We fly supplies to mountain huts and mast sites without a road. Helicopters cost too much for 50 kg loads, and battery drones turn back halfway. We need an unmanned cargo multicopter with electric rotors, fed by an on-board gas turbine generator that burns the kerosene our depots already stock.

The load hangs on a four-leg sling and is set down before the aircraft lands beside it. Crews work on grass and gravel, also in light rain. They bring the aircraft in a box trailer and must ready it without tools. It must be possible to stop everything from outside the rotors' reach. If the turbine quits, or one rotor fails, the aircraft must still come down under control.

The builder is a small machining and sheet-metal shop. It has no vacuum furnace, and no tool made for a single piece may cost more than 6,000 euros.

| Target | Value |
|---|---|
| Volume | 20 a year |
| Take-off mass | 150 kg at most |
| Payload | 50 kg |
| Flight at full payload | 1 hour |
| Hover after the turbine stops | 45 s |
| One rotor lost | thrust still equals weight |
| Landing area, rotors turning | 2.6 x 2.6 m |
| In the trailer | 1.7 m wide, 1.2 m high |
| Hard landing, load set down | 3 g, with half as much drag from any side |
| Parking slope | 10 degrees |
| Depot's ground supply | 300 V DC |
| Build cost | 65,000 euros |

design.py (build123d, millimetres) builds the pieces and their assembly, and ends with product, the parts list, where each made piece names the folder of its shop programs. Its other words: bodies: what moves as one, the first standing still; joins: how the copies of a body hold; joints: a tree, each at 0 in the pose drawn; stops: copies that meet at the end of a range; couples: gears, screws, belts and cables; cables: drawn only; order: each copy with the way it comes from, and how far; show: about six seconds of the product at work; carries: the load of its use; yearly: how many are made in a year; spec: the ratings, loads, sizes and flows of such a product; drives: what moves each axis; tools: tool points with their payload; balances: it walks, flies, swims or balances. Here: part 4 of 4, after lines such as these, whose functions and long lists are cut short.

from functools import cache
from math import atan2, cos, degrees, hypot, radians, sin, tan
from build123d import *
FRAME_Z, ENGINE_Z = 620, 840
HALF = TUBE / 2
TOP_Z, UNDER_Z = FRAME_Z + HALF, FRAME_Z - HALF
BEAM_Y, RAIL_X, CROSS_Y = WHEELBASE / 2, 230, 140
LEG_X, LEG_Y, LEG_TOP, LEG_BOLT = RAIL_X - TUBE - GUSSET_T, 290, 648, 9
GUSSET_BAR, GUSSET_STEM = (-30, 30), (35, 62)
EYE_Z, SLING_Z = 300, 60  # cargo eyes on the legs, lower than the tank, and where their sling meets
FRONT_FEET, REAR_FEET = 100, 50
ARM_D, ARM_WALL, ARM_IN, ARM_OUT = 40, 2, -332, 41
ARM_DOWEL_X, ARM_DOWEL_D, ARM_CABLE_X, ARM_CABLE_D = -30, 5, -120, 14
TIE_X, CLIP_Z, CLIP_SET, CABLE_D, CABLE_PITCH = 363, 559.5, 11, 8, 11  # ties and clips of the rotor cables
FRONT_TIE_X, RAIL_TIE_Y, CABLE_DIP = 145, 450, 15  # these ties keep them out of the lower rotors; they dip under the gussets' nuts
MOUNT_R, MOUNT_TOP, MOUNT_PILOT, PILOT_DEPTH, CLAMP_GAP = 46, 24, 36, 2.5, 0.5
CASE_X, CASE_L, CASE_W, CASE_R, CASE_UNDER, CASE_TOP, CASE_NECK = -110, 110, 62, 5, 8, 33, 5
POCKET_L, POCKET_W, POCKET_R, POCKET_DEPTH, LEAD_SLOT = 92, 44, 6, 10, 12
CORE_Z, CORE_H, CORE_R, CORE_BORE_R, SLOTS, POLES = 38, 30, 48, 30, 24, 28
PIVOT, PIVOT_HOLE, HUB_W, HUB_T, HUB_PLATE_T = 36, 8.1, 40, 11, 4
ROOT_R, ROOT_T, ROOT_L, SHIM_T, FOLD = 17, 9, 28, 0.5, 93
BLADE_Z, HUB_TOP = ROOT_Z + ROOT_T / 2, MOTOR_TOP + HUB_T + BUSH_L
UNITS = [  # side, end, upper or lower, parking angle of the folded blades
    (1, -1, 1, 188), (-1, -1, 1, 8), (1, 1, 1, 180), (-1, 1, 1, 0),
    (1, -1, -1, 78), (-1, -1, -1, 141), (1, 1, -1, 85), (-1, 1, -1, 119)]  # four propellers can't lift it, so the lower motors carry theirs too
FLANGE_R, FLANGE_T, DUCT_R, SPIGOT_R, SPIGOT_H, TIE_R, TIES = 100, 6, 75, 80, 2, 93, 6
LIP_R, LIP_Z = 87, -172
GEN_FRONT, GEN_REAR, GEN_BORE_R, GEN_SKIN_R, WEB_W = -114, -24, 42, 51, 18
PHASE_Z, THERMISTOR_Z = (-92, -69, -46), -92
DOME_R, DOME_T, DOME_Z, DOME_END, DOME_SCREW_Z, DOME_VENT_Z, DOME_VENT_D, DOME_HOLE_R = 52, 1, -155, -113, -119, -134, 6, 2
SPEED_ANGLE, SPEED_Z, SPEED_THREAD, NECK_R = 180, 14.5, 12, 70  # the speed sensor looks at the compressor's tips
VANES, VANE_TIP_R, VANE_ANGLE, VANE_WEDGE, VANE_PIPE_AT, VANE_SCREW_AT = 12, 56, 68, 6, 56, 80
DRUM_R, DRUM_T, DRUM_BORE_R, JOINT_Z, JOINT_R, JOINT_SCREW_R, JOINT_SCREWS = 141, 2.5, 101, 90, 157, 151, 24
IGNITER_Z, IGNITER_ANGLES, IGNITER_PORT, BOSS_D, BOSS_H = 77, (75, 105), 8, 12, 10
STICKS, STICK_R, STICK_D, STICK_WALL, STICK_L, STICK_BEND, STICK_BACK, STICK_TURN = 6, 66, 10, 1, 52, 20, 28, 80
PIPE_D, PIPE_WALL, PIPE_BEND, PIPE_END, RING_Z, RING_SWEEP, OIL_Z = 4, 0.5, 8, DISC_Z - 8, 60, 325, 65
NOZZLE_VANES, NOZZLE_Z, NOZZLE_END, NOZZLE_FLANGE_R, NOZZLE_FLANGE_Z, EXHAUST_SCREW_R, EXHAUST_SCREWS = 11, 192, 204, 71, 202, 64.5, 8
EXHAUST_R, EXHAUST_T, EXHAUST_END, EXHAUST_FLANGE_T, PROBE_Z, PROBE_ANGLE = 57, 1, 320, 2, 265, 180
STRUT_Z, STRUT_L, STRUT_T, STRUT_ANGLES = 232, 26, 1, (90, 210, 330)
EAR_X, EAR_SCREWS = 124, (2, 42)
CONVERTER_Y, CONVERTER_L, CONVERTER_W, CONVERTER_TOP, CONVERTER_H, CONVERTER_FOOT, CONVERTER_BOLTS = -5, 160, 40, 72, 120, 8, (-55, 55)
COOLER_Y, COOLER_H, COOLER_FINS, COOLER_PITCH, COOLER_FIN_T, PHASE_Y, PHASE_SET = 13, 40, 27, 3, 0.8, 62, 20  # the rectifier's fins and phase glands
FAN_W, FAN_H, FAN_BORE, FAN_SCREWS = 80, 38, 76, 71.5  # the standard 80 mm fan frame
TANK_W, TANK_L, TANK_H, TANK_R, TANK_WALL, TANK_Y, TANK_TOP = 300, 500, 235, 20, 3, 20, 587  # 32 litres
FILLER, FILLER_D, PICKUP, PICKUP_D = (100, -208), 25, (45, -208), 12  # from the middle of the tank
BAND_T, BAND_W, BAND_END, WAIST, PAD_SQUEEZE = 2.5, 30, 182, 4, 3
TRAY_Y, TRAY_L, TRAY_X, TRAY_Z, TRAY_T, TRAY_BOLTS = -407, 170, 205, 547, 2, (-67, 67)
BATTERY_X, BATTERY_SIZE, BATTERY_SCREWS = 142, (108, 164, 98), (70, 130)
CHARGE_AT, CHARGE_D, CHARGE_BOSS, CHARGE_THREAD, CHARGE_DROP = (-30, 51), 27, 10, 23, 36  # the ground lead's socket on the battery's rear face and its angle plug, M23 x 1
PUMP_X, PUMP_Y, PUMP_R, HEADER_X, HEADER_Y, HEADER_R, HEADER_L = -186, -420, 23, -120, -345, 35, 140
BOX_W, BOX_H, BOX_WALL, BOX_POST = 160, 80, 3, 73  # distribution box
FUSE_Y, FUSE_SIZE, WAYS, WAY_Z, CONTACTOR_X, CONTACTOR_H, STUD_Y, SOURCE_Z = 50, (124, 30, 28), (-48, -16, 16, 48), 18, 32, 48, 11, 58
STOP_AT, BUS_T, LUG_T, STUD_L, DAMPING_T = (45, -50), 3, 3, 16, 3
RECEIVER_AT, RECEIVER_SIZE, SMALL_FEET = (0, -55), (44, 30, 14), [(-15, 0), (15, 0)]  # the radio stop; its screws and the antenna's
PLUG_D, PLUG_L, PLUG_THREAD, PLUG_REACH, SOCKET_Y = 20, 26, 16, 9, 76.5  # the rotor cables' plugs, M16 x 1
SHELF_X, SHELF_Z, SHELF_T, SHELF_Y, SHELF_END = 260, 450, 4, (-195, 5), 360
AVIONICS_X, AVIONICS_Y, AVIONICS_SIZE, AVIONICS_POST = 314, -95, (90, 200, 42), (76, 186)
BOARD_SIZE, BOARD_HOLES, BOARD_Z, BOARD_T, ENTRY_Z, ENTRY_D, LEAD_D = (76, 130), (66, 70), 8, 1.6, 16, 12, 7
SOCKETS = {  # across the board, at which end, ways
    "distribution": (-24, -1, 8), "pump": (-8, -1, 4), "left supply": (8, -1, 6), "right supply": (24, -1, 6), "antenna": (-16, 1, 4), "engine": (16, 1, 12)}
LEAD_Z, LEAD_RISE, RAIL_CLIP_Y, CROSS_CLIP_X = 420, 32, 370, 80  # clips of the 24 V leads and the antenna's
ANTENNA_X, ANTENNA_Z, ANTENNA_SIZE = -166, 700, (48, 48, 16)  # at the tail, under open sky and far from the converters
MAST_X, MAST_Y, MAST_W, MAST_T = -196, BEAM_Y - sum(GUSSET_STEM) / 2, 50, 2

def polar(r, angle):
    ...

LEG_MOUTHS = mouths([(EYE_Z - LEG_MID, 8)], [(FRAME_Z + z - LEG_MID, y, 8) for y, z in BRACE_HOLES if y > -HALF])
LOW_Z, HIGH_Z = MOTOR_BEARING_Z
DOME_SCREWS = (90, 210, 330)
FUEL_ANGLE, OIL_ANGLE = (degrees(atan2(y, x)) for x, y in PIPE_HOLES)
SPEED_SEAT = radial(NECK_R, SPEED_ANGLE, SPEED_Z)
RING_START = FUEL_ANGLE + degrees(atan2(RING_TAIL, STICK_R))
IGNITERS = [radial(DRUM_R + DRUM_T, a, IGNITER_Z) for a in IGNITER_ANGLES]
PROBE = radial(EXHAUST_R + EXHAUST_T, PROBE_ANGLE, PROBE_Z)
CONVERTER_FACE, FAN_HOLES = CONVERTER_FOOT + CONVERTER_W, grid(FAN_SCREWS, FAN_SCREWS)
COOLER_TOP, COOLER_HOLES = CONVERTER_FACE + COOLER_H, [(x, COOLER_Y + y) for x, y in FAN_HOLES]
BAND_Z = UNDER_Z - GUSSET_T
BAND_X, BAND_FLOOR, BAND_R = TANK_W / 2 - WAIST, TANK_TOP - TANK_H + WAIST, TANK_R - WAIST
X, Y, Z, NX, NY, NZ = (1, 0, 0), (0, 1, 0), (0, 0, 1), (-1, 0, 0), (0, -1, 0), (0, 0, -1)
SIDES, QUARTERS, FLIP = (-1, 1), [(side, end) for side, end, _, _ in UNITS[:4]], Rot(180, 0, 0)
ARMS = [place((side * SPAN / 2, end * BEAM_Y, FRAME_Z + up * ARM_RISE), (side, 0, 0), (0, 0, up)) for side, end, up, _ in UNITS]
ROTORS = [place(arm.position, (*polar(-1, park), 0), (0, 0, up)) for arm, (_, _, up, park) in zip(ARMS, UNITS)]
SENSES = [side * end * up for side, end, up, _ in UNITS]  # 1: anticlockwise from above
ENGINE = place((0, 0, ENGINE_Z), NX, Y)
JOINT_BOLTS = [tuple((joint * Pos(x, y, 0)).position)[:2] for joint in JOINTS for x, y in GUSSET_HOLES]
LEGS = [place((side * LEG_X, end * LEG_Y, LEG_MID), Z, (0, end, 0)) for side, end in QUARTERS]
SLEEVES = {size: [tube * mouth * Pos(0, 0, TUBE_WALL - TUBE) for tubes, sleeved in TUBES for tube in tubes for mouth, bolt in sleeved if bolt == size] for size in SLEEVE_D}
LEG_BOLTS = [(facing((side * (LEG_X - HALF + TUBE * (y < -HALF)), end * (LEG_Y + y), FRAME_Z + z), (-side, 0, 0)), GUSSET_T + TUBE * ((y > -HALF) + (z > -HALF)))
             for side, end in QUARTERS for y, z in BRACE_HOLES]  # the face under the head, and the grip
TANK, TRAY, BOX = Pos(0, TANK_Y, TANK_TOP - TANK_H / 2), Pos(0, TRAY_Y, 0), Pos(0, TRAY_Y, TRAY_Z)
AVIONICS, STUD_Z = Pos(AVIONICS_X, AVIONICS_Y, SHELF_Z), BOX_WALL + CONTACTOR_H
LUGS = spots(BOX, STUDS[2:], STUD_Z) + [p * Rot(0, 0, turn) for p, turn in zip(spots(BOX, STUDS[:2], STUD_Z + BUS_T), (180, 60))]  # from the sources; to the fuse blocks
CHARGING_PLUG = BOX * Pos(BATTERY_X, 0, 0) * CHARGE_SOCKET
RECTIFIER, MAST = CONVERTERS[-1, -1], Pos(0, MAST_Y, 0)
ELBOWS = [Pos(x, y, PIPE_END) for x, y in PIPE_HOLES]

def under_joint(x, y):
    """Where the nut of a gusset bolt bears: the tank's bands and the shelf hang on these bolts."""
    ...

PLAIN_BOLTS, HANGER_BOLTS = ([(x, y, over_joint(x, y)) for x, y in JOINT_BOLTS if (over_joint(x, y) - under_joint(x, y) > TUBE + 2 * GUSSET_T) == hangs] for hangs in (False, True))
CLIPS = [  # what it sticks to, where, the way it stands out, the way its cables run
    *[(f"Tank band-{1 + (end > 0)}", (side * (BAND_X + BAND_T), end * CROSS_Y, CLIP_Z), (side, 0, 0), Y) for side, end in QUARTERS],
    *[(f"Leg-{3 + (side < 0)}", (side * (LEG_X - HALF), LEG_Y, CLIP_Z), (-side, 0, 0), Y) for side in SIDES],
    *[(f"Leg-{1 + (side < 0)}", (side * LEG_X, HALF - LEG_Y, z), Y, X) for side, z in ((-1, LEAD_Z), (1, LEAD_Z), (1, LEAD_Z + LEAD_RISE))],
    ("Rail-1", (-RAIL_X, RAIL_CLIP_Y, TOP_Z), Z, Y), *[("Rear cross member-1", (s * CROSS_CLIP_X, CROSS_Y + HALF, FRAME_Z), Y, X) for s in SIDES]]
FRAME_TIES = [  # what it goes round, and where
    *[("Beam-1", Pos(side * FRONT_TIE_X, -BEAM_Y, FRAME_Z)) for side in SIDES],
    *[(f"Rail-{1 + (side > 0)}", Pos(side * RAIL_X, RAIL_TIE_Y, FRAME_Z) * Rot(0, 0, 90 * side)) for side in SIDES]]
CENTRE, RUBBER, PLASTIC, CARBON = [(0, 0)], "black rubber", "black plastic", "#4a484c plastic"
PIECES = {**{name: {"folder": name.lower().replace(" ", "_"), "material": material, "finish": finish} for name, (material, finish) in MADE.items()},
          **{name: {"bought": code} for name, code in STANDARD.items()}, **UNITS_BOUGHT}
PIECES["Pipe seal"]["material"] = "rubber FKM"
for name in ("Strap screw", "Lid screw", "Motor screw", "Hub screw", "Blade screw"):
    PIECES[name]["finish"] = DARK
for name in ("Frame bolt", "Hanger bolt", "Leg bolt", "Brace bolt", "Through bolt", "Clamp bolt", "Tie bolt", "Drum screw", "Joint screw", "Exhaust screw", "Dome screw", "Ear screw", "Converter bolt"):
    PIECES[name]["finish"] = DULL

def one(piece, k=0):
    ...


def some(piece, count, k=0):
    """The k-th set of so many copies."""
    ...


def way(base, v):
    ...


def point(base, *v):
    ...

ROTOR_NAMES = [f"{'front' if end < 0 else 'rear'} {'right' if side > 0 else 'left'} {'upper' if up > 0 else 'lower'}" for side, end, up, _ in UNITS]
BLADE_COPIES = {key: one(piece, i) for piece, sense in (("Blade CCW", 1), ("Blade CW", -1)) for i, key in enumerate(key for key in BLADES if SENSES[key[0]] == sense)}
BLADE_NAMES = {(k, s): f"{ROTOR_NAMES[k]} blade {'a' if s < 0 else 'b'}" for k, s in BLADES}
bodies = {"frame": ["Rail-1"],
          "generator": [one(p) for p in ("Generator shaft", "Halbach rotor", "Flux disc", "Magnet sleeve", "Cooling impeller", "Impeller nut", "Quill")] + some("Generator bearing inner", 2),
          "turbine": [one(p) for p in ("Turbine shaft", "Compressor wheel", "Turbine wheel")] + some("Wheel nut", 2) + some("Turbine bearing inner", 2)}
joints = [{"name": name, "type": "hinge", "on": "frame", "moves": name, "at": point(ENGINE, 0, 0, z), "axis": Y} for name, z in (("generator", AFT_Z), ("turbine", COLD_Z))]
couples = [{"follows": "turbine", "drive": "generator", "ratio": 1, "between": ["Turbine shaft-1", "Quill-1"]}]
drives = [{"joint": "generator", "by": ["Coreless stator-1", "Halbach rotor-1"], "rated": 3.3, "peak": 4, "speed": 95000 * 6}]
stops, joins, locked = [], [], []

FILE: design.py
for k, name in enumerate(ROTOR_NAMES):
    bodies[name] = ([one(p, k) for p in ("Motor shaft", "Bearing spacer", "Shaft nut", "Bell cap", "Flux ring", "Magnet ring", "Hub", "Hub plate")]
                    + some("Motor bearing inner", 2, k) + some("Hub screw", 4, k) + some("Blade washer", 4, k) + some("Blade spring", 2, k) + some("Blade screw", 2, k) + some("Pivot bush", 2, k))
    joints.append({"name": name, "type": "hinge", "on": "frame", "moves": name, "at": point(ARMS[k], 0, 0, HIGH_Z), "axis": [0, 0, SENSES[k]]})
    # A pair lifts its 368 N with 9.1 N m each, at 3200 rpm above and 3350 below; at 4100 rpm it lifts 360 + 230 N
    drives.append({"joint": name, "by": [one("Stator", k), one("Magnet ring", k)], "rated": 11, "peak": 16, "speed": 4100 * 6})
    for i, s in enumerate(SIDES):
        hinge, copy = BLADE_NAMES[k, s], BLADE_COPIES[k, s]
        bodies[hinge] = [copy]
        joints.append({"name": hinge, "type": "hinge", "on": name, "moves": hinge, "at": point(ROTORS[k], 0, s * PIVOT, BLADE_Z), "axis": way(ROTORS[k], (0, 0, -s)),
                       "range": [0, 2 * FOLD], "holds_by": [one("Blade washer", 4 * k + 2 + i), copy]})
        stops += [{"joint": hinge, "at": at, "between": [copy, one("Hub", k)]} for at in (0, 2 * FOLD)]
    joins += [[one(a, k), one(b, k), how] for a, b, how in (
        ("Arm dowel", "Motor mount", "press"), ("Position light", "Arm", "glue"), ("Lead bush", "Motor mount", "glue"), ("Speed controller", "Controller lid", "glue"), ("Stator", "Motor base", "glue"),
        ("Bell cap", "Motor shaft", "press"), ("Flux ring", "Bell cap", "press"), ("Magnet ring", "Flux ring", "glue"))]  # both press fits take retaining compound
    locked += [(some(piece, count, k), one(other, k)) for piece, count, other in (
        ("Shaft nut", 1, "Motor shaft"), ("Blade screw", 2, "Hub"), ("Hub screw", 4, "Motor shaft"), ("Motor screw", 4, "Motor base"), ("Strap screw", 4, "Motor mount"), ("Lid screw", 4, "Motor mount"))]
    joins += [[ring, one("Motor base", k), "glue"] for ring in some("Motor bearing outer", 2, k)] + [[ring, one("Motor shaft", k), "press"] for ring in some("Motor bearing inner", 2, k)]
joins += [[one(p, k), one("Leg", k), "press"] for p in ("Leg cap", "Foot") for k in range(4)]
joins += [[one(a), one(b), how] for a, b, how in (
    ("Coreless stator", "Generator housing", "glue"), ("Halbach rotor", "Generator shaft", "press"), ("Flux disc", "Generator shaft", "press"),
    ("Cooling impeller", "Generator shaft", "press"), ("Compressor wheel", "Turbine shaft", "press"), ("Turbine wheel", "Turbine shaft", "press"),
    ("Inner liner", "Liner head", "weld"), ("Outer liner", "Liner head", "weld"), ("Exhaust duct", "Exhaust flange", "weld"), ("Ring plug", "Fuel ring", "solder"), ("Pipe collar", "Fuel ring", "solder"),
    ("Oil jet", "Oil pipe", "solder"),  # welds by TIG; silver braze by torch
    ("Filler", "Tank", "weld"), ("Pickup", "Tank", "weld"), ("Damping pad", "Avionics lid", "glue"), ("Flight controller", "Damping pad", "glue"),  # spin welds; foam tape
    ("Tank pad", "Front cross member", "glue"))]
joins += [["Tank pad-2", "Rear cross member-1", "glue"], ["Weld boss-1", "Drum-1", "weld"], ["Weld boss-2", "Drum-1", "weld"], ["Weld boss-3", "Exhaust duct-1", "weld"],
          *[[one("Beam tie", k), one("Beam", end > 0), "tie"] for k, (_, end) in enumerate(QUARTERS)], *[[one("Frame tie", k), tube, "tie"] for k, (tube, _) in enumerate(FRAME_TIES)]]
joins += [[one("Cable clip", k), other, "glue"] for k, (other, *_) in enumerate(CLIPS)]
joins += [[one("Clamp jaw", 2 * k), one("Beam", end > 0), "glue"] for k, (_, end) in enumerate(QUARTERS)]  # the other jaw is waxed before it is bedded, and comes off
joins += [["Elbow-1", "Fuel ring-1", "crimp"], ["Elbow-2", "Oil pipe-1", "crimp"]]  # a ferrule that the elbow's nut closes on the pipe
for copies, other, how in (
        (some("Generator bearing inner", 2), "Generator shaft", "press"), (some("Turbine bearing inner", 2), "Turbine shaft", "press"), (some("Diffuser dowel", 2), "Inlet casing", "press"),
        (some("Liner post", 3), "Liner head", "weld"), (some("Cone strut", 3), "Tail cone", "weld"), (some("Cone strut", 3), "Exhaust duct", "weld"),
        (some("Small grommet", 1) + some("Large grommet", 2), "Distribution box", "snap"),
        (some("Vaporiser", STICKS), "Liner head", "weld"), (some("Needle", STICKS) + some("Ring stay", 3), "Fuel ring", "solder"),
        (some("Pump tie", 2), "Pump head", "tie"), (some("Pump tie", 2), "Saddle", "tie"), (some("Header tie", 2), "Header tank", "tie"), (some("Header tie", 2), "Saddle", "tie")):
    joins += [[copy, one(other), how] for copy in copies]
locked += [([one("Through bolt", k)], one("Cargo eye", k)) for k in range(4)] + [([one("Through bolt", 4 + k), one("Foot screw", k)], one("Isolator", k)) for k in range(4)]
locked += [([one("Tunnel screw", 4 + k)], one("Liner post", k)) for k in range(3)]
locked += [(copies, one(other)) for copies, other in (
    (some("Fan screw", 4), "Rectifier"), (some("Antenna screw", 2), "Antenna"), (some("Receiver screw", 2), "Stop receiver"),
    (some("Tie bolt", TIES), "Inlet casing"), (some("Front shield screw", 3) + some("Rear shield screw", 3), "Generator housing"), (some("Dome screw", 3), "Front shield"),
    (some("Tunnel screw", 4), "Bearing tunnel"), (some("Drum screw", VANES), "Diffuser"), (some("Joint screw", JOINT_SCREWS), "Rear cradle"), (some("Ear screw", 2), "Harness block"),
    (some("Ear screw", 2, 1), "Valve block"), (some("Converter bolt", 2), "Rectifier"), (some("Converter bolt", 2, 1), "Battery converter"), (some("Battery screw", 4), "Battery"))]
joins += [[copy, other, "glue"] for copies, other in locked for copy in copies]  # threadlocker that a key undoes; on the turbine a 230 C grade, which also seals


# ---------------------------------------------------------------- order of assembly
def put(copies, come=None, travel=60, **more):
    copies = [copies] if isinstance(copies, str) else copies
    step = {"put": [c if c[0] == "@" or c[-1].isdigit() else one(c) for c in copies], **more}
    return {**step, "from": list(come), "travel": travel} if come else step


def group(name, *steps):
    return {"group": name, "steps": list(steps)}


def bearing(kind, k):
    return [one(f"{kind} bearing outer", k), one(f"{kind} bearing inner", k)]


def rotor_unit(k):
    up, down, out = (way(ARMS[k], v) for v in (Z, NZ, X))
    return [
        group(f"bell {k}", put(one("Bell cap", k)), put(one("Flux ring", k), down), put(one("Magnet ring", k), down), put(one("Motor shaft", k), down)),
        group(f"motor {k}", put(one("Motor base", k)), put(one("Stator", k), up), put(bearing("Motor", 2 * k + 1), up), put(one("Bearing spacer", k), down),
              put(bearing("Motor", 2 * k), down), put(f"@bell {k}", up), put(one("Shaft nut", k), down)),
        group(f"controller {k}", put(one("Controller lid", k)), put(one("Speed controller", k), down)),
        group(f"unit {k}", put(one("Motor mount", k)), put(one("Arm dowel", k), up), put(one("Arm", k), down), put(some("Arm strap", 2, k), down), put(some("Strap screw", 4, k), down), put(one("Lead bush", k), up),
              put(f"@controller {k}", up), put(some("Lid screw", 4, k), up), put(f"@motor {k}", up), put(one("Mount cap", k), down), put(some("Motor screw", 4, k), down, 70),
              put(one("Position light", k), out))]


def propellers(units, come):
    across = lambda piece, count, part=slice(None): [c for k in units for c in some(piece, count, k)[part]]
    return [put(across("Hub", 1), come), put(across("Blade washer", 4, slice(2)), come), put(across("Pivot bush", 2), come), *[put([BLADE_COPIES[k, s * SENSES[k]] for k in units], come) for s in SIDES],
            put(across("Blade washer", 4, slice(2, 4)), come), put(across("Blade spring", 2), come), put(across("Hub plate", 1), come),
            put(across("Hub screw", 4), come), put(across("Blade screw", 2), come)]


LEG_SLEEVES = len(SLEEVES[8]) - len(LEGS) * len(LEG_MOUTHS)


def sleeves(come):
    """Those of the ladder that go in from this side."""
    return put([one(piece, k) for piece, places in (("Small sleeve", SLEEVES[6]), ("Large sleeve", SLEEVES[8][:LEG_SLEEVES])) for k, p in enumerate(places) if way(p, Z) == list(come)], come, 45)


def leg(k):
    side, end = QUARTERS[k]
    out, inward, eye_sleeve, *others = (side, 0, 0), (-side, 0, 0), *[one("Large sleeve", LEG_SLEEVES + 4 * k + i) for i in range(4)]
    return [
        group(f"leg {k}", put(one("Leg", k)), put(one("Leg cap", k), Z), put(one("Foot", k), NZ), put(eye_sleeve, (0, end, 0)), put(one("Washer", 2 * len(LEG_BOLTS) + k), (0, end, 0)),
              put(one("Through bolt", k), (0, end, 0)), put(one("Cargo eye", k), (0, -end, 0)), put(others, (end, 0, 0))),
        put(one("Leg brace", k), inward), put(f"@leg {k}", inward), put(some("Washer", 4, k), inward), put(some("Leg bolt", 2, k) + some("Brace bolt", 2, k), inward, 110),
        put(some("Washer", 4, 4 + k), out), put(some("Leg nut", 4, k), out)]


EARLY_NUTS, SHELF_NUTS, BAND_NUTS = ([one("Frame nut", k) for k, p in enumerate(JOINT_BOLTS) if under_joint(*p) == BAND_Z - t] for t in (0, SHELF_T, BAND_T))
CLIP_STEPS = [put(one("Cable clip", k), out, 30) for k, (_, _, out, _) in enumerate(CLIPS)]
order = [
    group("antenna", put("Antenna mast"), put("Antenna", Z), put(some("Antenna screw", 2), NZ, 20)),
    put(some("Gusset", 8)), put(some("Rail", 2), Z), put(some("Beam", 2) + ["Front cross member", "Rear cross member"], Z), sleeves(Z), put(some("Gusset", 8, 1), Z), put("@antenna", Z),
    put(some("Frame bolt", len(PLAIN_BOLTS)) + some("Hanger bolt", len(HANGER_BOLTS)), Z, 70), put(EARLY_NUTS, NZ),
    group("avionics lid", put("Avionics lid"), put("Damping pad", NZ), put("Flight controller", NZ)),
    group("avionics", put("Shelf"), put("Avionics box", Z, 50), put(some("Case screw", 4, 2), NZ), put("Engine board", Z, 50), put(some("Board screw", 4), Z, 50),
          put(some("Split grommet", len(SOCKETS)), Z, 40), put("@avionics lid", Z, 30), put(some("Case screw", 4, 1), Z, 20)),
    put("@avionics", NZ), put(SHELF_NUTS, NZ, 30), sleeves(NX), *[step for k in range(4) for step in leg(k)], *CLIP_STEPS[4:],
    group("rectifier", put("Rectifier"), put("Fan", X), put(some("Fan screw", 4), X)),
    put("@rectifier", Z, 130), put("Battery converter", Z, 130), put("Supply-1", NX), put("Supply-2", X), put(some("Converter bolt", 2), NX, 110), put(some("Converter bolt", 2, 1), X, 110),

    group("fuel ring", put("Fuel ring"), put("Pipe collar", NY, 40), put(some("Needle", STICKS), Y), put("Ring plug", way(ENGINE, (*polar(1, RING_START + RING_SWEEP + 90), 0)), 5),
          put(some("Ring stay", 3), NY, 40)),
    group("oil pipe", put("Oil pipe"), put("Oil jet", way(ENGINE, (*polar(-1, OIL_ANGLE), 0)), 10)),
    group("core", put("Bearing tunnel"), put("@oil pipe", way(ENGINE, (*polar(1, OIL_ANGLE), 0))), put("Damper ring", NY, 10),
          put("Turbine spring", Y), put(bearing("Turbine", 1), Y),
          put("Turbine shaft", NY, 200), put(bearing("Turbine", 0), NY, 80)),
    group("inlet", put("Inlet casing"), put(some("Diffuser dowel", 2), Y), put(some("Pipe seal", 2), Y)),  # the O-rings lie oiled in their glands before the pipes pass them
    group("drum", put("Drum"), *[put(one("Weld boss", k), way(ENGINE * p, Z)) for k, p in enumerate(IGNITERS)]),
    group("combustor", put("Liner head"), put(some("Liner post", 3), NY), put(some("Vaporiser", STICKS), Y), put("Inner liner", Y), put("Outer liner", Y, 140)),
    group("tail cone", put("Tail cone"), *[put(one("Cone strut", k), way(ENGINE, (*polar(1, a), 0)), 10) for k, a in enumerate(STRUT_ANGLES)]),
    group("exhaust", put("Exhaust duct"), put("@tail cone", NY, 110), put("Exhaust flange", NY), put("Weld boss-3", X)),
    group("rear cradle", put("Rear cradle"), put(some("Isolator", 2, 1), NZ), put("Heat shield", Z, 10), put(some("Foot screw", 2, 1), Z, 20)),
    group("front cradle", put("Front cradle"), put(some("Isolator", 2), NZ), put(some("Foot screw", 2), Z, 20), put(["Valve block", "Harness block"], Y), put(some("Ear screw", 4), NY)),
    # The generator's rotor is balanced with its impeller and nut, to G1 on flux disc and collar; these two are marked, and go back on by their marks
    group("generator rotor", put("Generator shaft"), put(["Halbach rotor", "Magnet sleeve"], NY, 110), put("Flux disc", NY), put(bearing("Generator", 0), NY), put(bearing("Generator", 1), Y)),
    group("front shield", put("Front shield"), put("Generator spring", Y), put("Shield damper ring-1", Y, 10)),
    group("rear shield", put("Rear shield"), put("Shield damper ring-2", NY, 10)),
    group("generator", put("Generator housing"), put("Coreless stator", NY, 100), put(some("Gland", 3), NZ), put("Gland-4", Z), put("@rear shield", Y), put(some("Rear shield screw", 3), Y),
          put("@generator rotor", NY, 130), put("@front shield", NY), put(some("Front shield screw", 3), NY), put("Cooling impeller", NY), put("Impeller nut", NY), put("Dome", NY),
          *[put(one("Dome screw", k), way(ENGINE, (*polar(1, a), 0)), 15) for k, a in enumerate(DOME_SCREWS)]),
    group("spool", put("Diffuser"), put("@fuel ring", Y), put("@core", Y, 80), put("@combustor", Y, 180), put(some("Tunnel screw", 7), NY), put("Guide vane ring", Y),
          put("Compressor wheel", NY, 70), put("Wheel nut-1", NY), put("Turbine wheel", Y), put("Wheel nut-2", Y)),
    # With both nuts at 25 N m and both wheels still open, the spool is balanced in its own bearings, to G1 on the compressor's nose and the turbine's rear land; it isn't opened again
    group("power unit", put("@spool"), put("@inlet", NY), put("Drum gasket", NY, 70), put("@drum", NY, 130), put(some("Drum screw", VANES), NY),
          put("Elbow-1", path=[[0, -10, 0], [-60, 0, 60]]), put("Elbow-2", path=[[0, -10, 0], [60, 0, 60]]), put("Speed sensor", X),
          *[put(one("Igniter", k), way(ENGINE * p, Z), 70) for k, p in enumerate(IGNITERS)], put("Joint gasket", Y, 160), put("Nozzle gasket", Y), put("Hot case", Y, 160),
          put("@exhaust", Y), put(some("Safety washer", EXHAUST_SCREWS), Y, 20), put(some("Exhaust screw", EXHAUST_SCREWS), Y, 20),
          put("@rear cradle", Y, 250), put(some("Joint screw", JOINT_SCREWS), NY, 20), put("Thermocouple", X),
          put("Quill", NY), put("@generator", NY), put("@front cradle", NY, 160), put("Intake bell", NY, 110), put(some("Tie bolt", TIES), NY, 130)),
    put("@power unit", Z, 100), put(some("Washer", 4, 9), NZ), put(some("Through bolt", 4, 1), NZ),

    group("tank", put("Tank"), put("Filler", Z), put("Pickup", Z, 240)),
    put(some("Tank pad", 2), NZ), put("@tank", NZ, 100), put(some("Tank band", 2), NZ, 260), put(BAND_NUTS, NZ, 30), *CLIP_STEPS[:4],
    group("stop", put("Distribution lid"), put("Stop button", Z), put("Button nut", NZ), put("Stop receiver", NZ), put(some("Receiver screw", 2), Z)),
    group("tray", put("Tray"), put("Distribution box", Z), put(some("Fuse block", 2) + some("Contactor", 2), Z, 90), put(some("Box screw", 8), NZ), put(["Small grommet", *some("Large grommet", 2)], Y, 10),
          put("Bus bar", Z), put(some("Cable lug", 4), Z), put(some("Stud nut", 4), Z), put("@stop", Z), put(some("Case screw", 4), Z),
          put(["Battery", "Saddle"], Z), put(some("Battery screw", 4) + some("Case screw", 4, 3), NZ), put(["Pump motor", "Pump head"], Z), put("Header tank", Z),
          put(some("Pump tie", 2) + some("Header tie", 2), in_place="tied")),
    put("@tray", NZ, 130), put(some("Tray washer", 4), Z), put(some("Frame bolt", len(PLAIN_BOLTS) + 4)[-4:], Z, 70), put(some("Frame nut", 4, 8), NZ, 30),

    *[step for k in range(8) for step in rotor_unit(k)],
    # The bolts stand in the bonded jaws and carry the arms until the other jaws close on them; their nuts take 10 N m
    sleeves(Y), put(some("Clamp jaw", 8)[::2], NY, 30), put(some("Clamp bolt", 12), NY, 80), *[put(f"@unit {k}", Y, 120) for k in range(8)], put(some("Clamp jaw", 8)[1::2], Y, 40),
    put(some("Clamp nut", 12), Y, 30), put(some("Beam tie", 4) + some("Frame tie", len(FRAME_TIES)), in_place="tied"), put(some("Rotor plug", 4), NY, 20), put(some("Rotor plug", 4, 1), Y, 20),
    *propellers(range(4), Z), *propellers(range(4, 8), NZ), put("Charging plug", Y, 15), put("Ground plug", Z)]


# ---------------------------------------------------------------- cables and hoses
def run(d, finish, *corners, bend=4):
    """Straight between the corners, and round each at so many diameters."""
    corners = [Vector(*c) for c in corners]
    ways = [(b - a).normalized() for a, b in zip(corners, corners[1:])]
    through = [(corners[0], ways[0])]
    for corner, a, b in zip(corners[1:], ways, ways[1:]):
        reach = bend * d * tan(radians(a.get_angle(b) / 2))
        through += [(corner - a * reach, a), (corner + b * reach, b)]
    through.append((corners[-1], ways[-1]))
    through = [p for p, before in zip(through, [None, *through]) if before is None or (p[0] - before[0]).dot(p[1]) > 0.5]
    return {"d": d, "finish": finish, "through": [["frame", [round(c, 1) for c in at], [round(c, 3) for c in heading]] for at, heading in through]}


def rotor_cables(k):
    side, end, up, _ = UNITS[k]
    on = lambda *v: point(ARMS[k], *v)
    x, z, wall, beside = side * WAYS[2 + (up > 0)], TRAY_Z + WAY_Z, TRAY_Y + end * (SOCKET_Y + PLUG_L), end * (BEAM_Y - HALF - CABLE_D)
    low, lane, leg_lane, riser = CLIP_Z + up * CABLE_PITCH / 2, side * (BAND_X + BAND_T + CLIP_SET), side * (LEG_X - HALF - CLIP_SET), ARM_CABLE_X - 1.4
    tied, apart = UNDER_Z - CABLE_D / 2, up * CABLE_D / 2
    dip, beam_lane, rail_lane = tied - CABLE_DIP, apart - BEAM_Y, side * (RAIL_X + apart)
    if end < 0:
        path = [(x, wall, z), (x, beam_lane, z), *[(side * (FRONT_TIE_X + by), beam_lane, level) for by, level in ((-12, tied), (12, tied), (42, dip))]]
    else:
        path = [(x, wall, z), (x, -282 + 12 * (up < 0), z), (lane, -247, low), (lane, 190, low), (leg_lane, 260, low), (leg_lane, 345 - apart, low),
                *[(rail_lane, RAIL_TIE_Y + by - apart, tied) for by in (-20, 20)]]
    inlet = on(ARM_IN, 0, -11)
    if up > 0:
        path += [(side * 280, beside, dip) if end < 0 else (side * 272, 505, dip), (side * 312, beside, inlet[2] + 2), (side * 350, inlet[1], inlet[2])]
    else:
        path += [(side * 280, beam_lane, dip) if end < 0 else (side * 245, 500, dip), (side * 335, inlet[1], inlet[2])]
    path += [on(riser, 0, -11), on(riser, 0, CASE_TOP - 4.1)]
    board_end = CASE_X + POCKET_L / 2 - 3
    return [run(CABLE_D, RUBBER, *path, bend=3.6),
            *[run(2.6, RUBBER, on(board_end, y, 29.6), on(-41, y, MOUNT_TOP + 1.4), on(-40, y, CORE_Z - 3.5), bend=3.3) for y in (-2.8, 0, 2.8)],
            run(2, RUBBER, on(riser + 5.5, 0, CASE_TOP - 4.1), on(riser + 5.5, 0, 6), on(ARM_OUT - 12, 0, 6))]


def lead(socket, *corners, out=27):
    """From its far end to this socket of the engine board; out: where it turns square to the box."""
    x, end, _ = SOCKETS[socket]
    on = lambda y, z: point(AVIONICS, x, end * y, z)
    return run(LEAD_D, RUBBER, *corners, on(AVIONICS_SIZE[1] / 2 + out, ENTRY_Z), on(AVIONICS_SIZE[1] / 2 - 8, ENTRY_Z), on(BOARD_SIZE[1] / 2, BOARD_Z + BOARD_T + 4), bend=3.3)


BLUE, AMBER = "#3f7fd0 plastic", "#a87a1e plastic"
CASE_MID = HALF + CONVERTER_FOOT + CONVERTER_W / 2
INNER_X, OUTER_X, GLAND_Y = RAIL_X - CASE_MID, RAIL_X + CASE_MID, CONVERTER_L / 2 + 12
LINK_Z, FUSE_FACE, FUSE_TOP = TRAY_Z + SOURCE_Z, FUSE_Y - FUSE_SIZE[1] / 2, BOX_WALL + FUSE_SIZE[2]

CLIP_WAY, LEG_LANE, CROSS_LANE, PHASE_RUN = CABLE_PITCH / 2, HALF - LEG_Y + CLIP_SET, CROSS_Y + HALF + CLIP_SET, FRAME_Z + PHASE_Y
FEED_Z = STUD_Z + BUS_T + 6
START_IN = [point(ENGINE * p, 0, 0, BOSS_H + 11) for p in IGNITERS]
FUEL_IN, OIL_IN = (point(ENGINE * p, 0, 20, -5) for p in ELBOWS)
EAR_TOP, EAR_UNDER, EAR_Y = ENGINE_Z + 54, ENGINE_Z - 10, GEN_FRONT + 12

# Turbine: 0.42 kg/s of air at 3.5 bar and 26 kg/h of kerosene give 36 kW at 95000 rpm.
# Generator: 200 V AC, 95 A, by three 10 mm2 PTFE leads to the rectifier, which also cranks it and feeds its own fan.
# Main bus: 300 V DC, isolated from the frame, 95 A in hover (200 A peak), from the rectifier and from the battery converter (battery 266 V, 130 A), each by a concentric 16 mm2 cable and its own contactor.
# Ground supply: 300 V, 11 A to charge the battery, by the black lead. It is unplugged at the battery before flight; while its plug is in, the pack keeps its output off.
# Rotors: eight 30 A fuses, each by a plug, 2 x 4 mm2 and a CAN pair to a speed controller (12 A, 25 A peak); three 2.5 mm2 leads to its stator, 12 V to its position light.
# 24 V, 2 x 12 A: two isolated supplies, each fed ahead of one contactor; their cables carry CAN to both converters. On the engine board:
#   two hold rails, each from both supplies through 1 A fuses and diodes; each feeds one contactor's coil and one of the flight controller's two 5 V inputs,
#   the first also the board's logic, the second the stop receiver and the satellite receiver. No chip can open a contactor;
#   the engine rail, from the left supply alone, with a fuse each for the two igniters, the pump, and the two valves with the speed sensor.
#   The board sets the pump's speed, switches valves and igniters, and reads the pump's tacho, the speed sensor, the thermocouple and the winding thermistor.
#   A TVS array guards the CAN pair at each of the four sockets by which it leaves the box.
# The stop button and the radio stop have three contacts each, in series: for one coil, for the other, and for pump and valves. Either cuts the fuel and all eight drives.
cables = [
    *[cable for k in range(8) for cable in rotor_cables(k)],
    *[run(6.5, AMBER, point(ENGINE, 0, -GEN_BORE_R, z), (0, z, PHASE_RUN), (-90, z + PHASE_SET, PHASE_RUN), (CONVERTER_W / 2 + 12 - INNER_X, z + PHASE_SET, PHASE_RUN)) for z in PHASE_Z],
    run(3, RUBBER, *[point(RECTIFIER, *p) for p in ((FAN_W / 2, 40, COOLER_TOP + 10), (62, 40, COOLER_TOP + 10), (62, PHASE_Y, COOLER_TOP + 10), (62, PHASE_Y, CONVERTER_FACE))], bend=3.3),
    *[run(12, RUBBER, (s * INNER_X, CONVERTER_Y - GLAND_Y, FRAME_Z + 58), (s * INNER_X, -215, FRAME_Z + 58), (s * CONTACTOR_X, -258, LINK_Z), (s * CONTACTOR_X, TRAY_Y + STUD_Y + 22, LINK_Z), bend=3.6) for s in SIDES],
    run(12, RUBBER, (INNER_X, CONVERTER_Y - GLAND_Y, FRAME_Z + 39), (INNER_X, -200, FRAME_Z + 39), (145, -275, 625), (145, TRAY_Y + BATTERY_SIZE[1] / 2, 625)),
    run(12, RUBBER, *[point(CHARGING_PLUG, drop, 0, PLUG_L / 2) for drop in (CHARGE_DROP, 100)], (128, -281, 380), (108, -281, 110), (95, -268, 8), (66, -332, 8), (118, -332, 9), bend=3.5),
    run(7, RUBBER, point(LUGS[2], 0, 22, 6), point(BOX, -CONTACTOR_X, -58, FEED_Z), point(BOX, -CONTACTOR_X, -58, FUSE_TOP), bend=3.3),  # from the bus bar to the fuse blocks
    run(7, RUBBER, point(LUGS[3], 0, 22, 6), point(LUGS[3], 0, 37, 6), point(BOX, 0, 48, FEED_Z), point(BOX, 0, 48, FUSE_TOP), bend=3.3),
    *[run(7, RUBBER, point(BOX, s * CONTACTOR_X, FUSE_FACE + 3, SOURCE_Z), point(BOX, s * CONTACTOR_X, FUSE_FACE + 3, FUSE_TOP)) for s in SIDES],  # returns: each concentric pair's outer conductor, split off behind its lug
    *[run(d, RUBBER, (x, TRAY_Y + FUSE_FACE, TRAY_Z + WAY_Z), (x, TRAY_Y - FUSE_FACE, TRAY_Z + WAY_Z)) for d, x in ((7, -58), (4, 58))],  # return and CAN, from block to block
    *[run(3, RUBBER, (s * CONTACTOR_X, TRAY_Y + FUSE_FACE, TRAY_Z + 10), (s * CONTACTOR_X, TRAY_Y + 22, TRAY_Z + 10)) for s in SIDES],  # coils
    run(4, "tin", (FRONT_FEET + 6.5, -CROSS_Y, TOP_Z + 28), (140, -CROSS_Y, TOP_Z + 28), (RAIL_X - GUSSET_STEM[1] - 5, -CROSS_Y, TOP_Z + 7)),  # earth braid across the isolators
    *[run(6, RUBBER, (s * INNER_X, CONVERTER_Y + GLAND_Y, FRAME_Z + 50), (s * INNER_X, 115, FRAME_Z + 50), (s * OUTER_X, 115, FRAME_Z + 50), (s * OUTER_X, CONVERTER_Y + GLAND_Y, FRAME_Z + 50)) for s in SIDES],
    lead("right supply", (OUTER_X, CONVERTER_Y - GLAND_Y, FRAME_Z + 50), (OUTER_X, -125, FRAME_Z + 50), (300, -215, 580)),
    lead("left supply", (-OUTER_X, CONVERTER_Y - GLAND_Y, FRAME_Z + 50), (-OUTER_X, -125, FRAME_Z + 50), (-262, LEG_LANE, LEAD_Z - CLIP_WAY), (232, LEG_LANE, LEAD_Z - CLIP_WAY), out=35),
    lead("pump", (PUMP_X, PUMP_Y - 50, FRAME_Z + PUMP_R), (PUMP_X, PUMP_Y - 50, 672), (-216, -330, 662), (-270, -245, 662), (-244, LEG_LANE, LEAD_Z + CLIP_WAY), (222, LEG_LANE, LEAD_Z + CLIP_WAY), out=31),
    lead("distribution", point(BOX, 0, FUSE_Y + 10, FUSE_TOP), point(BOX, 0, BOX_W / 2 - 8, SOURCE_Z - 14), (0, -292, LINK_Z - 14), (0, LEG_LANE, LEAD_Z + LEAD_RISE - CLIP_WAY),
         (216, LEG_LANE, LEAD_Z + LEAD_RISE - CLIP_WAY)),
    lead("antenna", (ANTENNA_X, MAST_Y - ANTENNA_SIZE[1] / 2, ANTENNA_Z + 7), (ANTENNA_X, 475, ANTENNA_Z + 7), (CLIP_WAY - RAIL_X, 420, TOP_Z + CLIP_SET), (CLIP_WAY - RAIL_X, 245, TOP_Z + CLIP_SET),
         (-165, 215, TOP_Z + CLIP_SET), (-120, CROSS_LANE, FRAME_Z + CLIP_WAY), (115, CROSS_LANE, FRAME_Z + CLIP_WAY), (172, 190, 620), (172, 190, 490), out=65),
    lead("engine", (EAR_X, EAR_Y, EAR_UNDER), (EAR_X, EAR_Y, 705), (146, 120, 672), (183, 214, 666), (183, 214, 490), out=115),
    run(5, RUBBER, point(BOX, *STOP_AT, BOX_H + BOX_WALL - 32), point(BOX, *STOP_AT, FUSE_TOP)),
    run(5, RUBBER, point(BOX, *RECEIVER_AT, BOX_H - RECEIVER_SIZE[2]), point(BOX, *RECEIVER_AT, FUSE_TOP)),
    run(3, RUBBER, *[point(AVIONICS, *p) for p in ((0, 35, 31), (0, 62, 31), (32, 62, 31), (32, -10, 22), (0, -10, 22), (0, 28, 22), (0, 28, BOARD_Z + BOARD_T))], bend=3.3),  # slack to lay the lid aside
    run(3, "#8a8472 plastic", point(ENGINE * SPEED_SEAT, 0, 0, 26), (116, SPEED_Z, ENGINE_Z), (116, -60, 860), (116, GEN_FRONT + 22, 860)),
    run(6, BLUE, point(ENGINE, 0, GEN_BORE_R, THERMISTOR_Z), (0, THERMISTOR_Z, 968), (70, -30, 962), (EAR_X - 8, EAR_Y, 935), (EAR_X - 8, EAR_Y, EAR_TOP)),
    *[run(2.5, "#8a8472 plastic", point(ENGINE * p, 0, 0, BOSS_H + 24), point(ENGINE * p, -45, 0, 14), (104 + 6 * k, 0, 940), (EAR_X + 6 + 4 * k, EAR_Y, 912), (EAR_X + 6 + 4 * k, EAR_Y, EAR_TOP)) for k, p in enumerate(IGNITERS)],
    run(3, "#8a8472 plastic", point(ENGINE * PROBE, 0, 0, BOSS_H + 26), (118, PROBE_Z, ENGINE_Z), (150, 120, 765), (140, 20, 765), (EAR_X, -60, 845), (EAR_X, GEN_FRONT + 22, 845)),
    run(4, AMBER, (-EAR_X + 9, EAR_Y, EAR_UNDER), (-EAR_X + 9, EAR_Y, 725), (EAR_X - 10, EAR_Y - 2, 715), (EAR_X - 10, EAR_Y, EAR_UNDER)),
    # Kerosene with 5% oil, in PFA hose: tank, header tank, pump, then the start valve to both burners and the main valve to fuel ring and oil jet
    run(3, BLUE, (-EAR_X, EAR_Y, EAR_TOP), (-EAR_X, EAR_Y, 915), (-112, 10, 962), START_IN[0]), run(3, BLUE, *START_IN),
    run(6, AMBER, (PICKUP[0], TANK_Y + PICKUP[1], TANK_TOP + 20), (PICKUP[0], TANK_Y + PICKUP[1], 630), (95, -200, 650), (60, -205, 690), (-30, -205, 680), (-55, -215, 610), (HEADER_X, -235, 605), (HEADER_X, HEADER_Y - 10 + HEADER_L / 2, 610)),
    run(6, AMBER, (HEADER_X, HEADER_Y - 24 - HEADER_L / 2, FRAME_Z), (HEADER_X, -470, FRAME_Z), (-160, -470, 680), (PUMP_X + 8, -376, 690), (PUMP_X + 8, -376, FRAME_Z + PUMP_R - 2)),
    run(6, AMBER, (PUMP_X, PUMP_Y + 52, FRAME_Z + 8), (PUMP_X, -340, FRAME_Z + 8), (-165, -310, 680), (-138, -135, 700), (-EAR_X - 6, EAR_Y, 770), (-EAR_X - 6, EAR_Y, EAR_UNDER)),
    run(6, BLUE, (-EAR_X - 9, EAR_Y, EAR_TOP), (-EAR_X - 9, EAR_Y, 940), (-108, -70, 1005), (FUEL_IN[0], FUEL_IN[1], 1005), FUEL_IN, bend=6),
    run(6, BLUE, (-EAR_X + 9, EAR_Y, EAR_TOP), (-EAR_X + 9, EAR_Y, 940), (-92, -60, 1010), (-62, -30, 1000), (-66, -58, 925), (0, -58, 940), (62, -50, 925), (OIL_IN[0], OIL_IN[1], 950), OIL_IN)]

SPIN = {name: 1440 for name in ROTOR_NAMES}
product = {
    "name": "Hybrid gas turbine cargo multicopter",
    "yearly": 20,
    "pieces": PIECES, "bodies": bodies, "joins": joins, "joints": joints, "couples": couples, "stops": stops, "drives": drives, "cables": cables, "order": order,
    "balances": True,
    "tools": [{"on": "Cargo eye-1", "at": [0, 0, SLING_Z], "payload_kg": 50}],  # where a sling from the four eyes meets
    "carries": [{"on": some("Cargo eye", 4), "newtons": 490}],
    "show": [{"move": {name: FOLD for name in BLADE_NAMES.values()}, "seconds": 1.5}, {"move": {"generator": 1080}, "seconds": 1},
             {"move": {"generator": 7200, **SPIN}, "seconds": 4, "steady": True}],
    "spec": {"grams": 77000, "volts": 300, "watts": 33000,  # grams: the sum of the pieces, to be weighed; 150 kg at take-off, less 50 kg of payload and 23 kg of fuel
             "hot": {"Guide vane ring-1": 830, "Exhaust duct-1": 600, **dict.fromkeys(some("Igniter", 2), 1000)},  # the igniters: their tips alone, and only at the start
             "flows": [{"of": "air", "in": point(ENGINE, (DOME_R + DUCT_R) / 2, 0, LIP_Z + 20), "out": point(ENGINE, 0, EXHAUST_R / 2, EXHAUST_END - 10)}],
             "loads": [{"on": one("Motor mount", k), "newtons": 360, "way": Z} for k in (0, 4)] + [{"in": "Drum-1", "bar": 2.6}]},
}
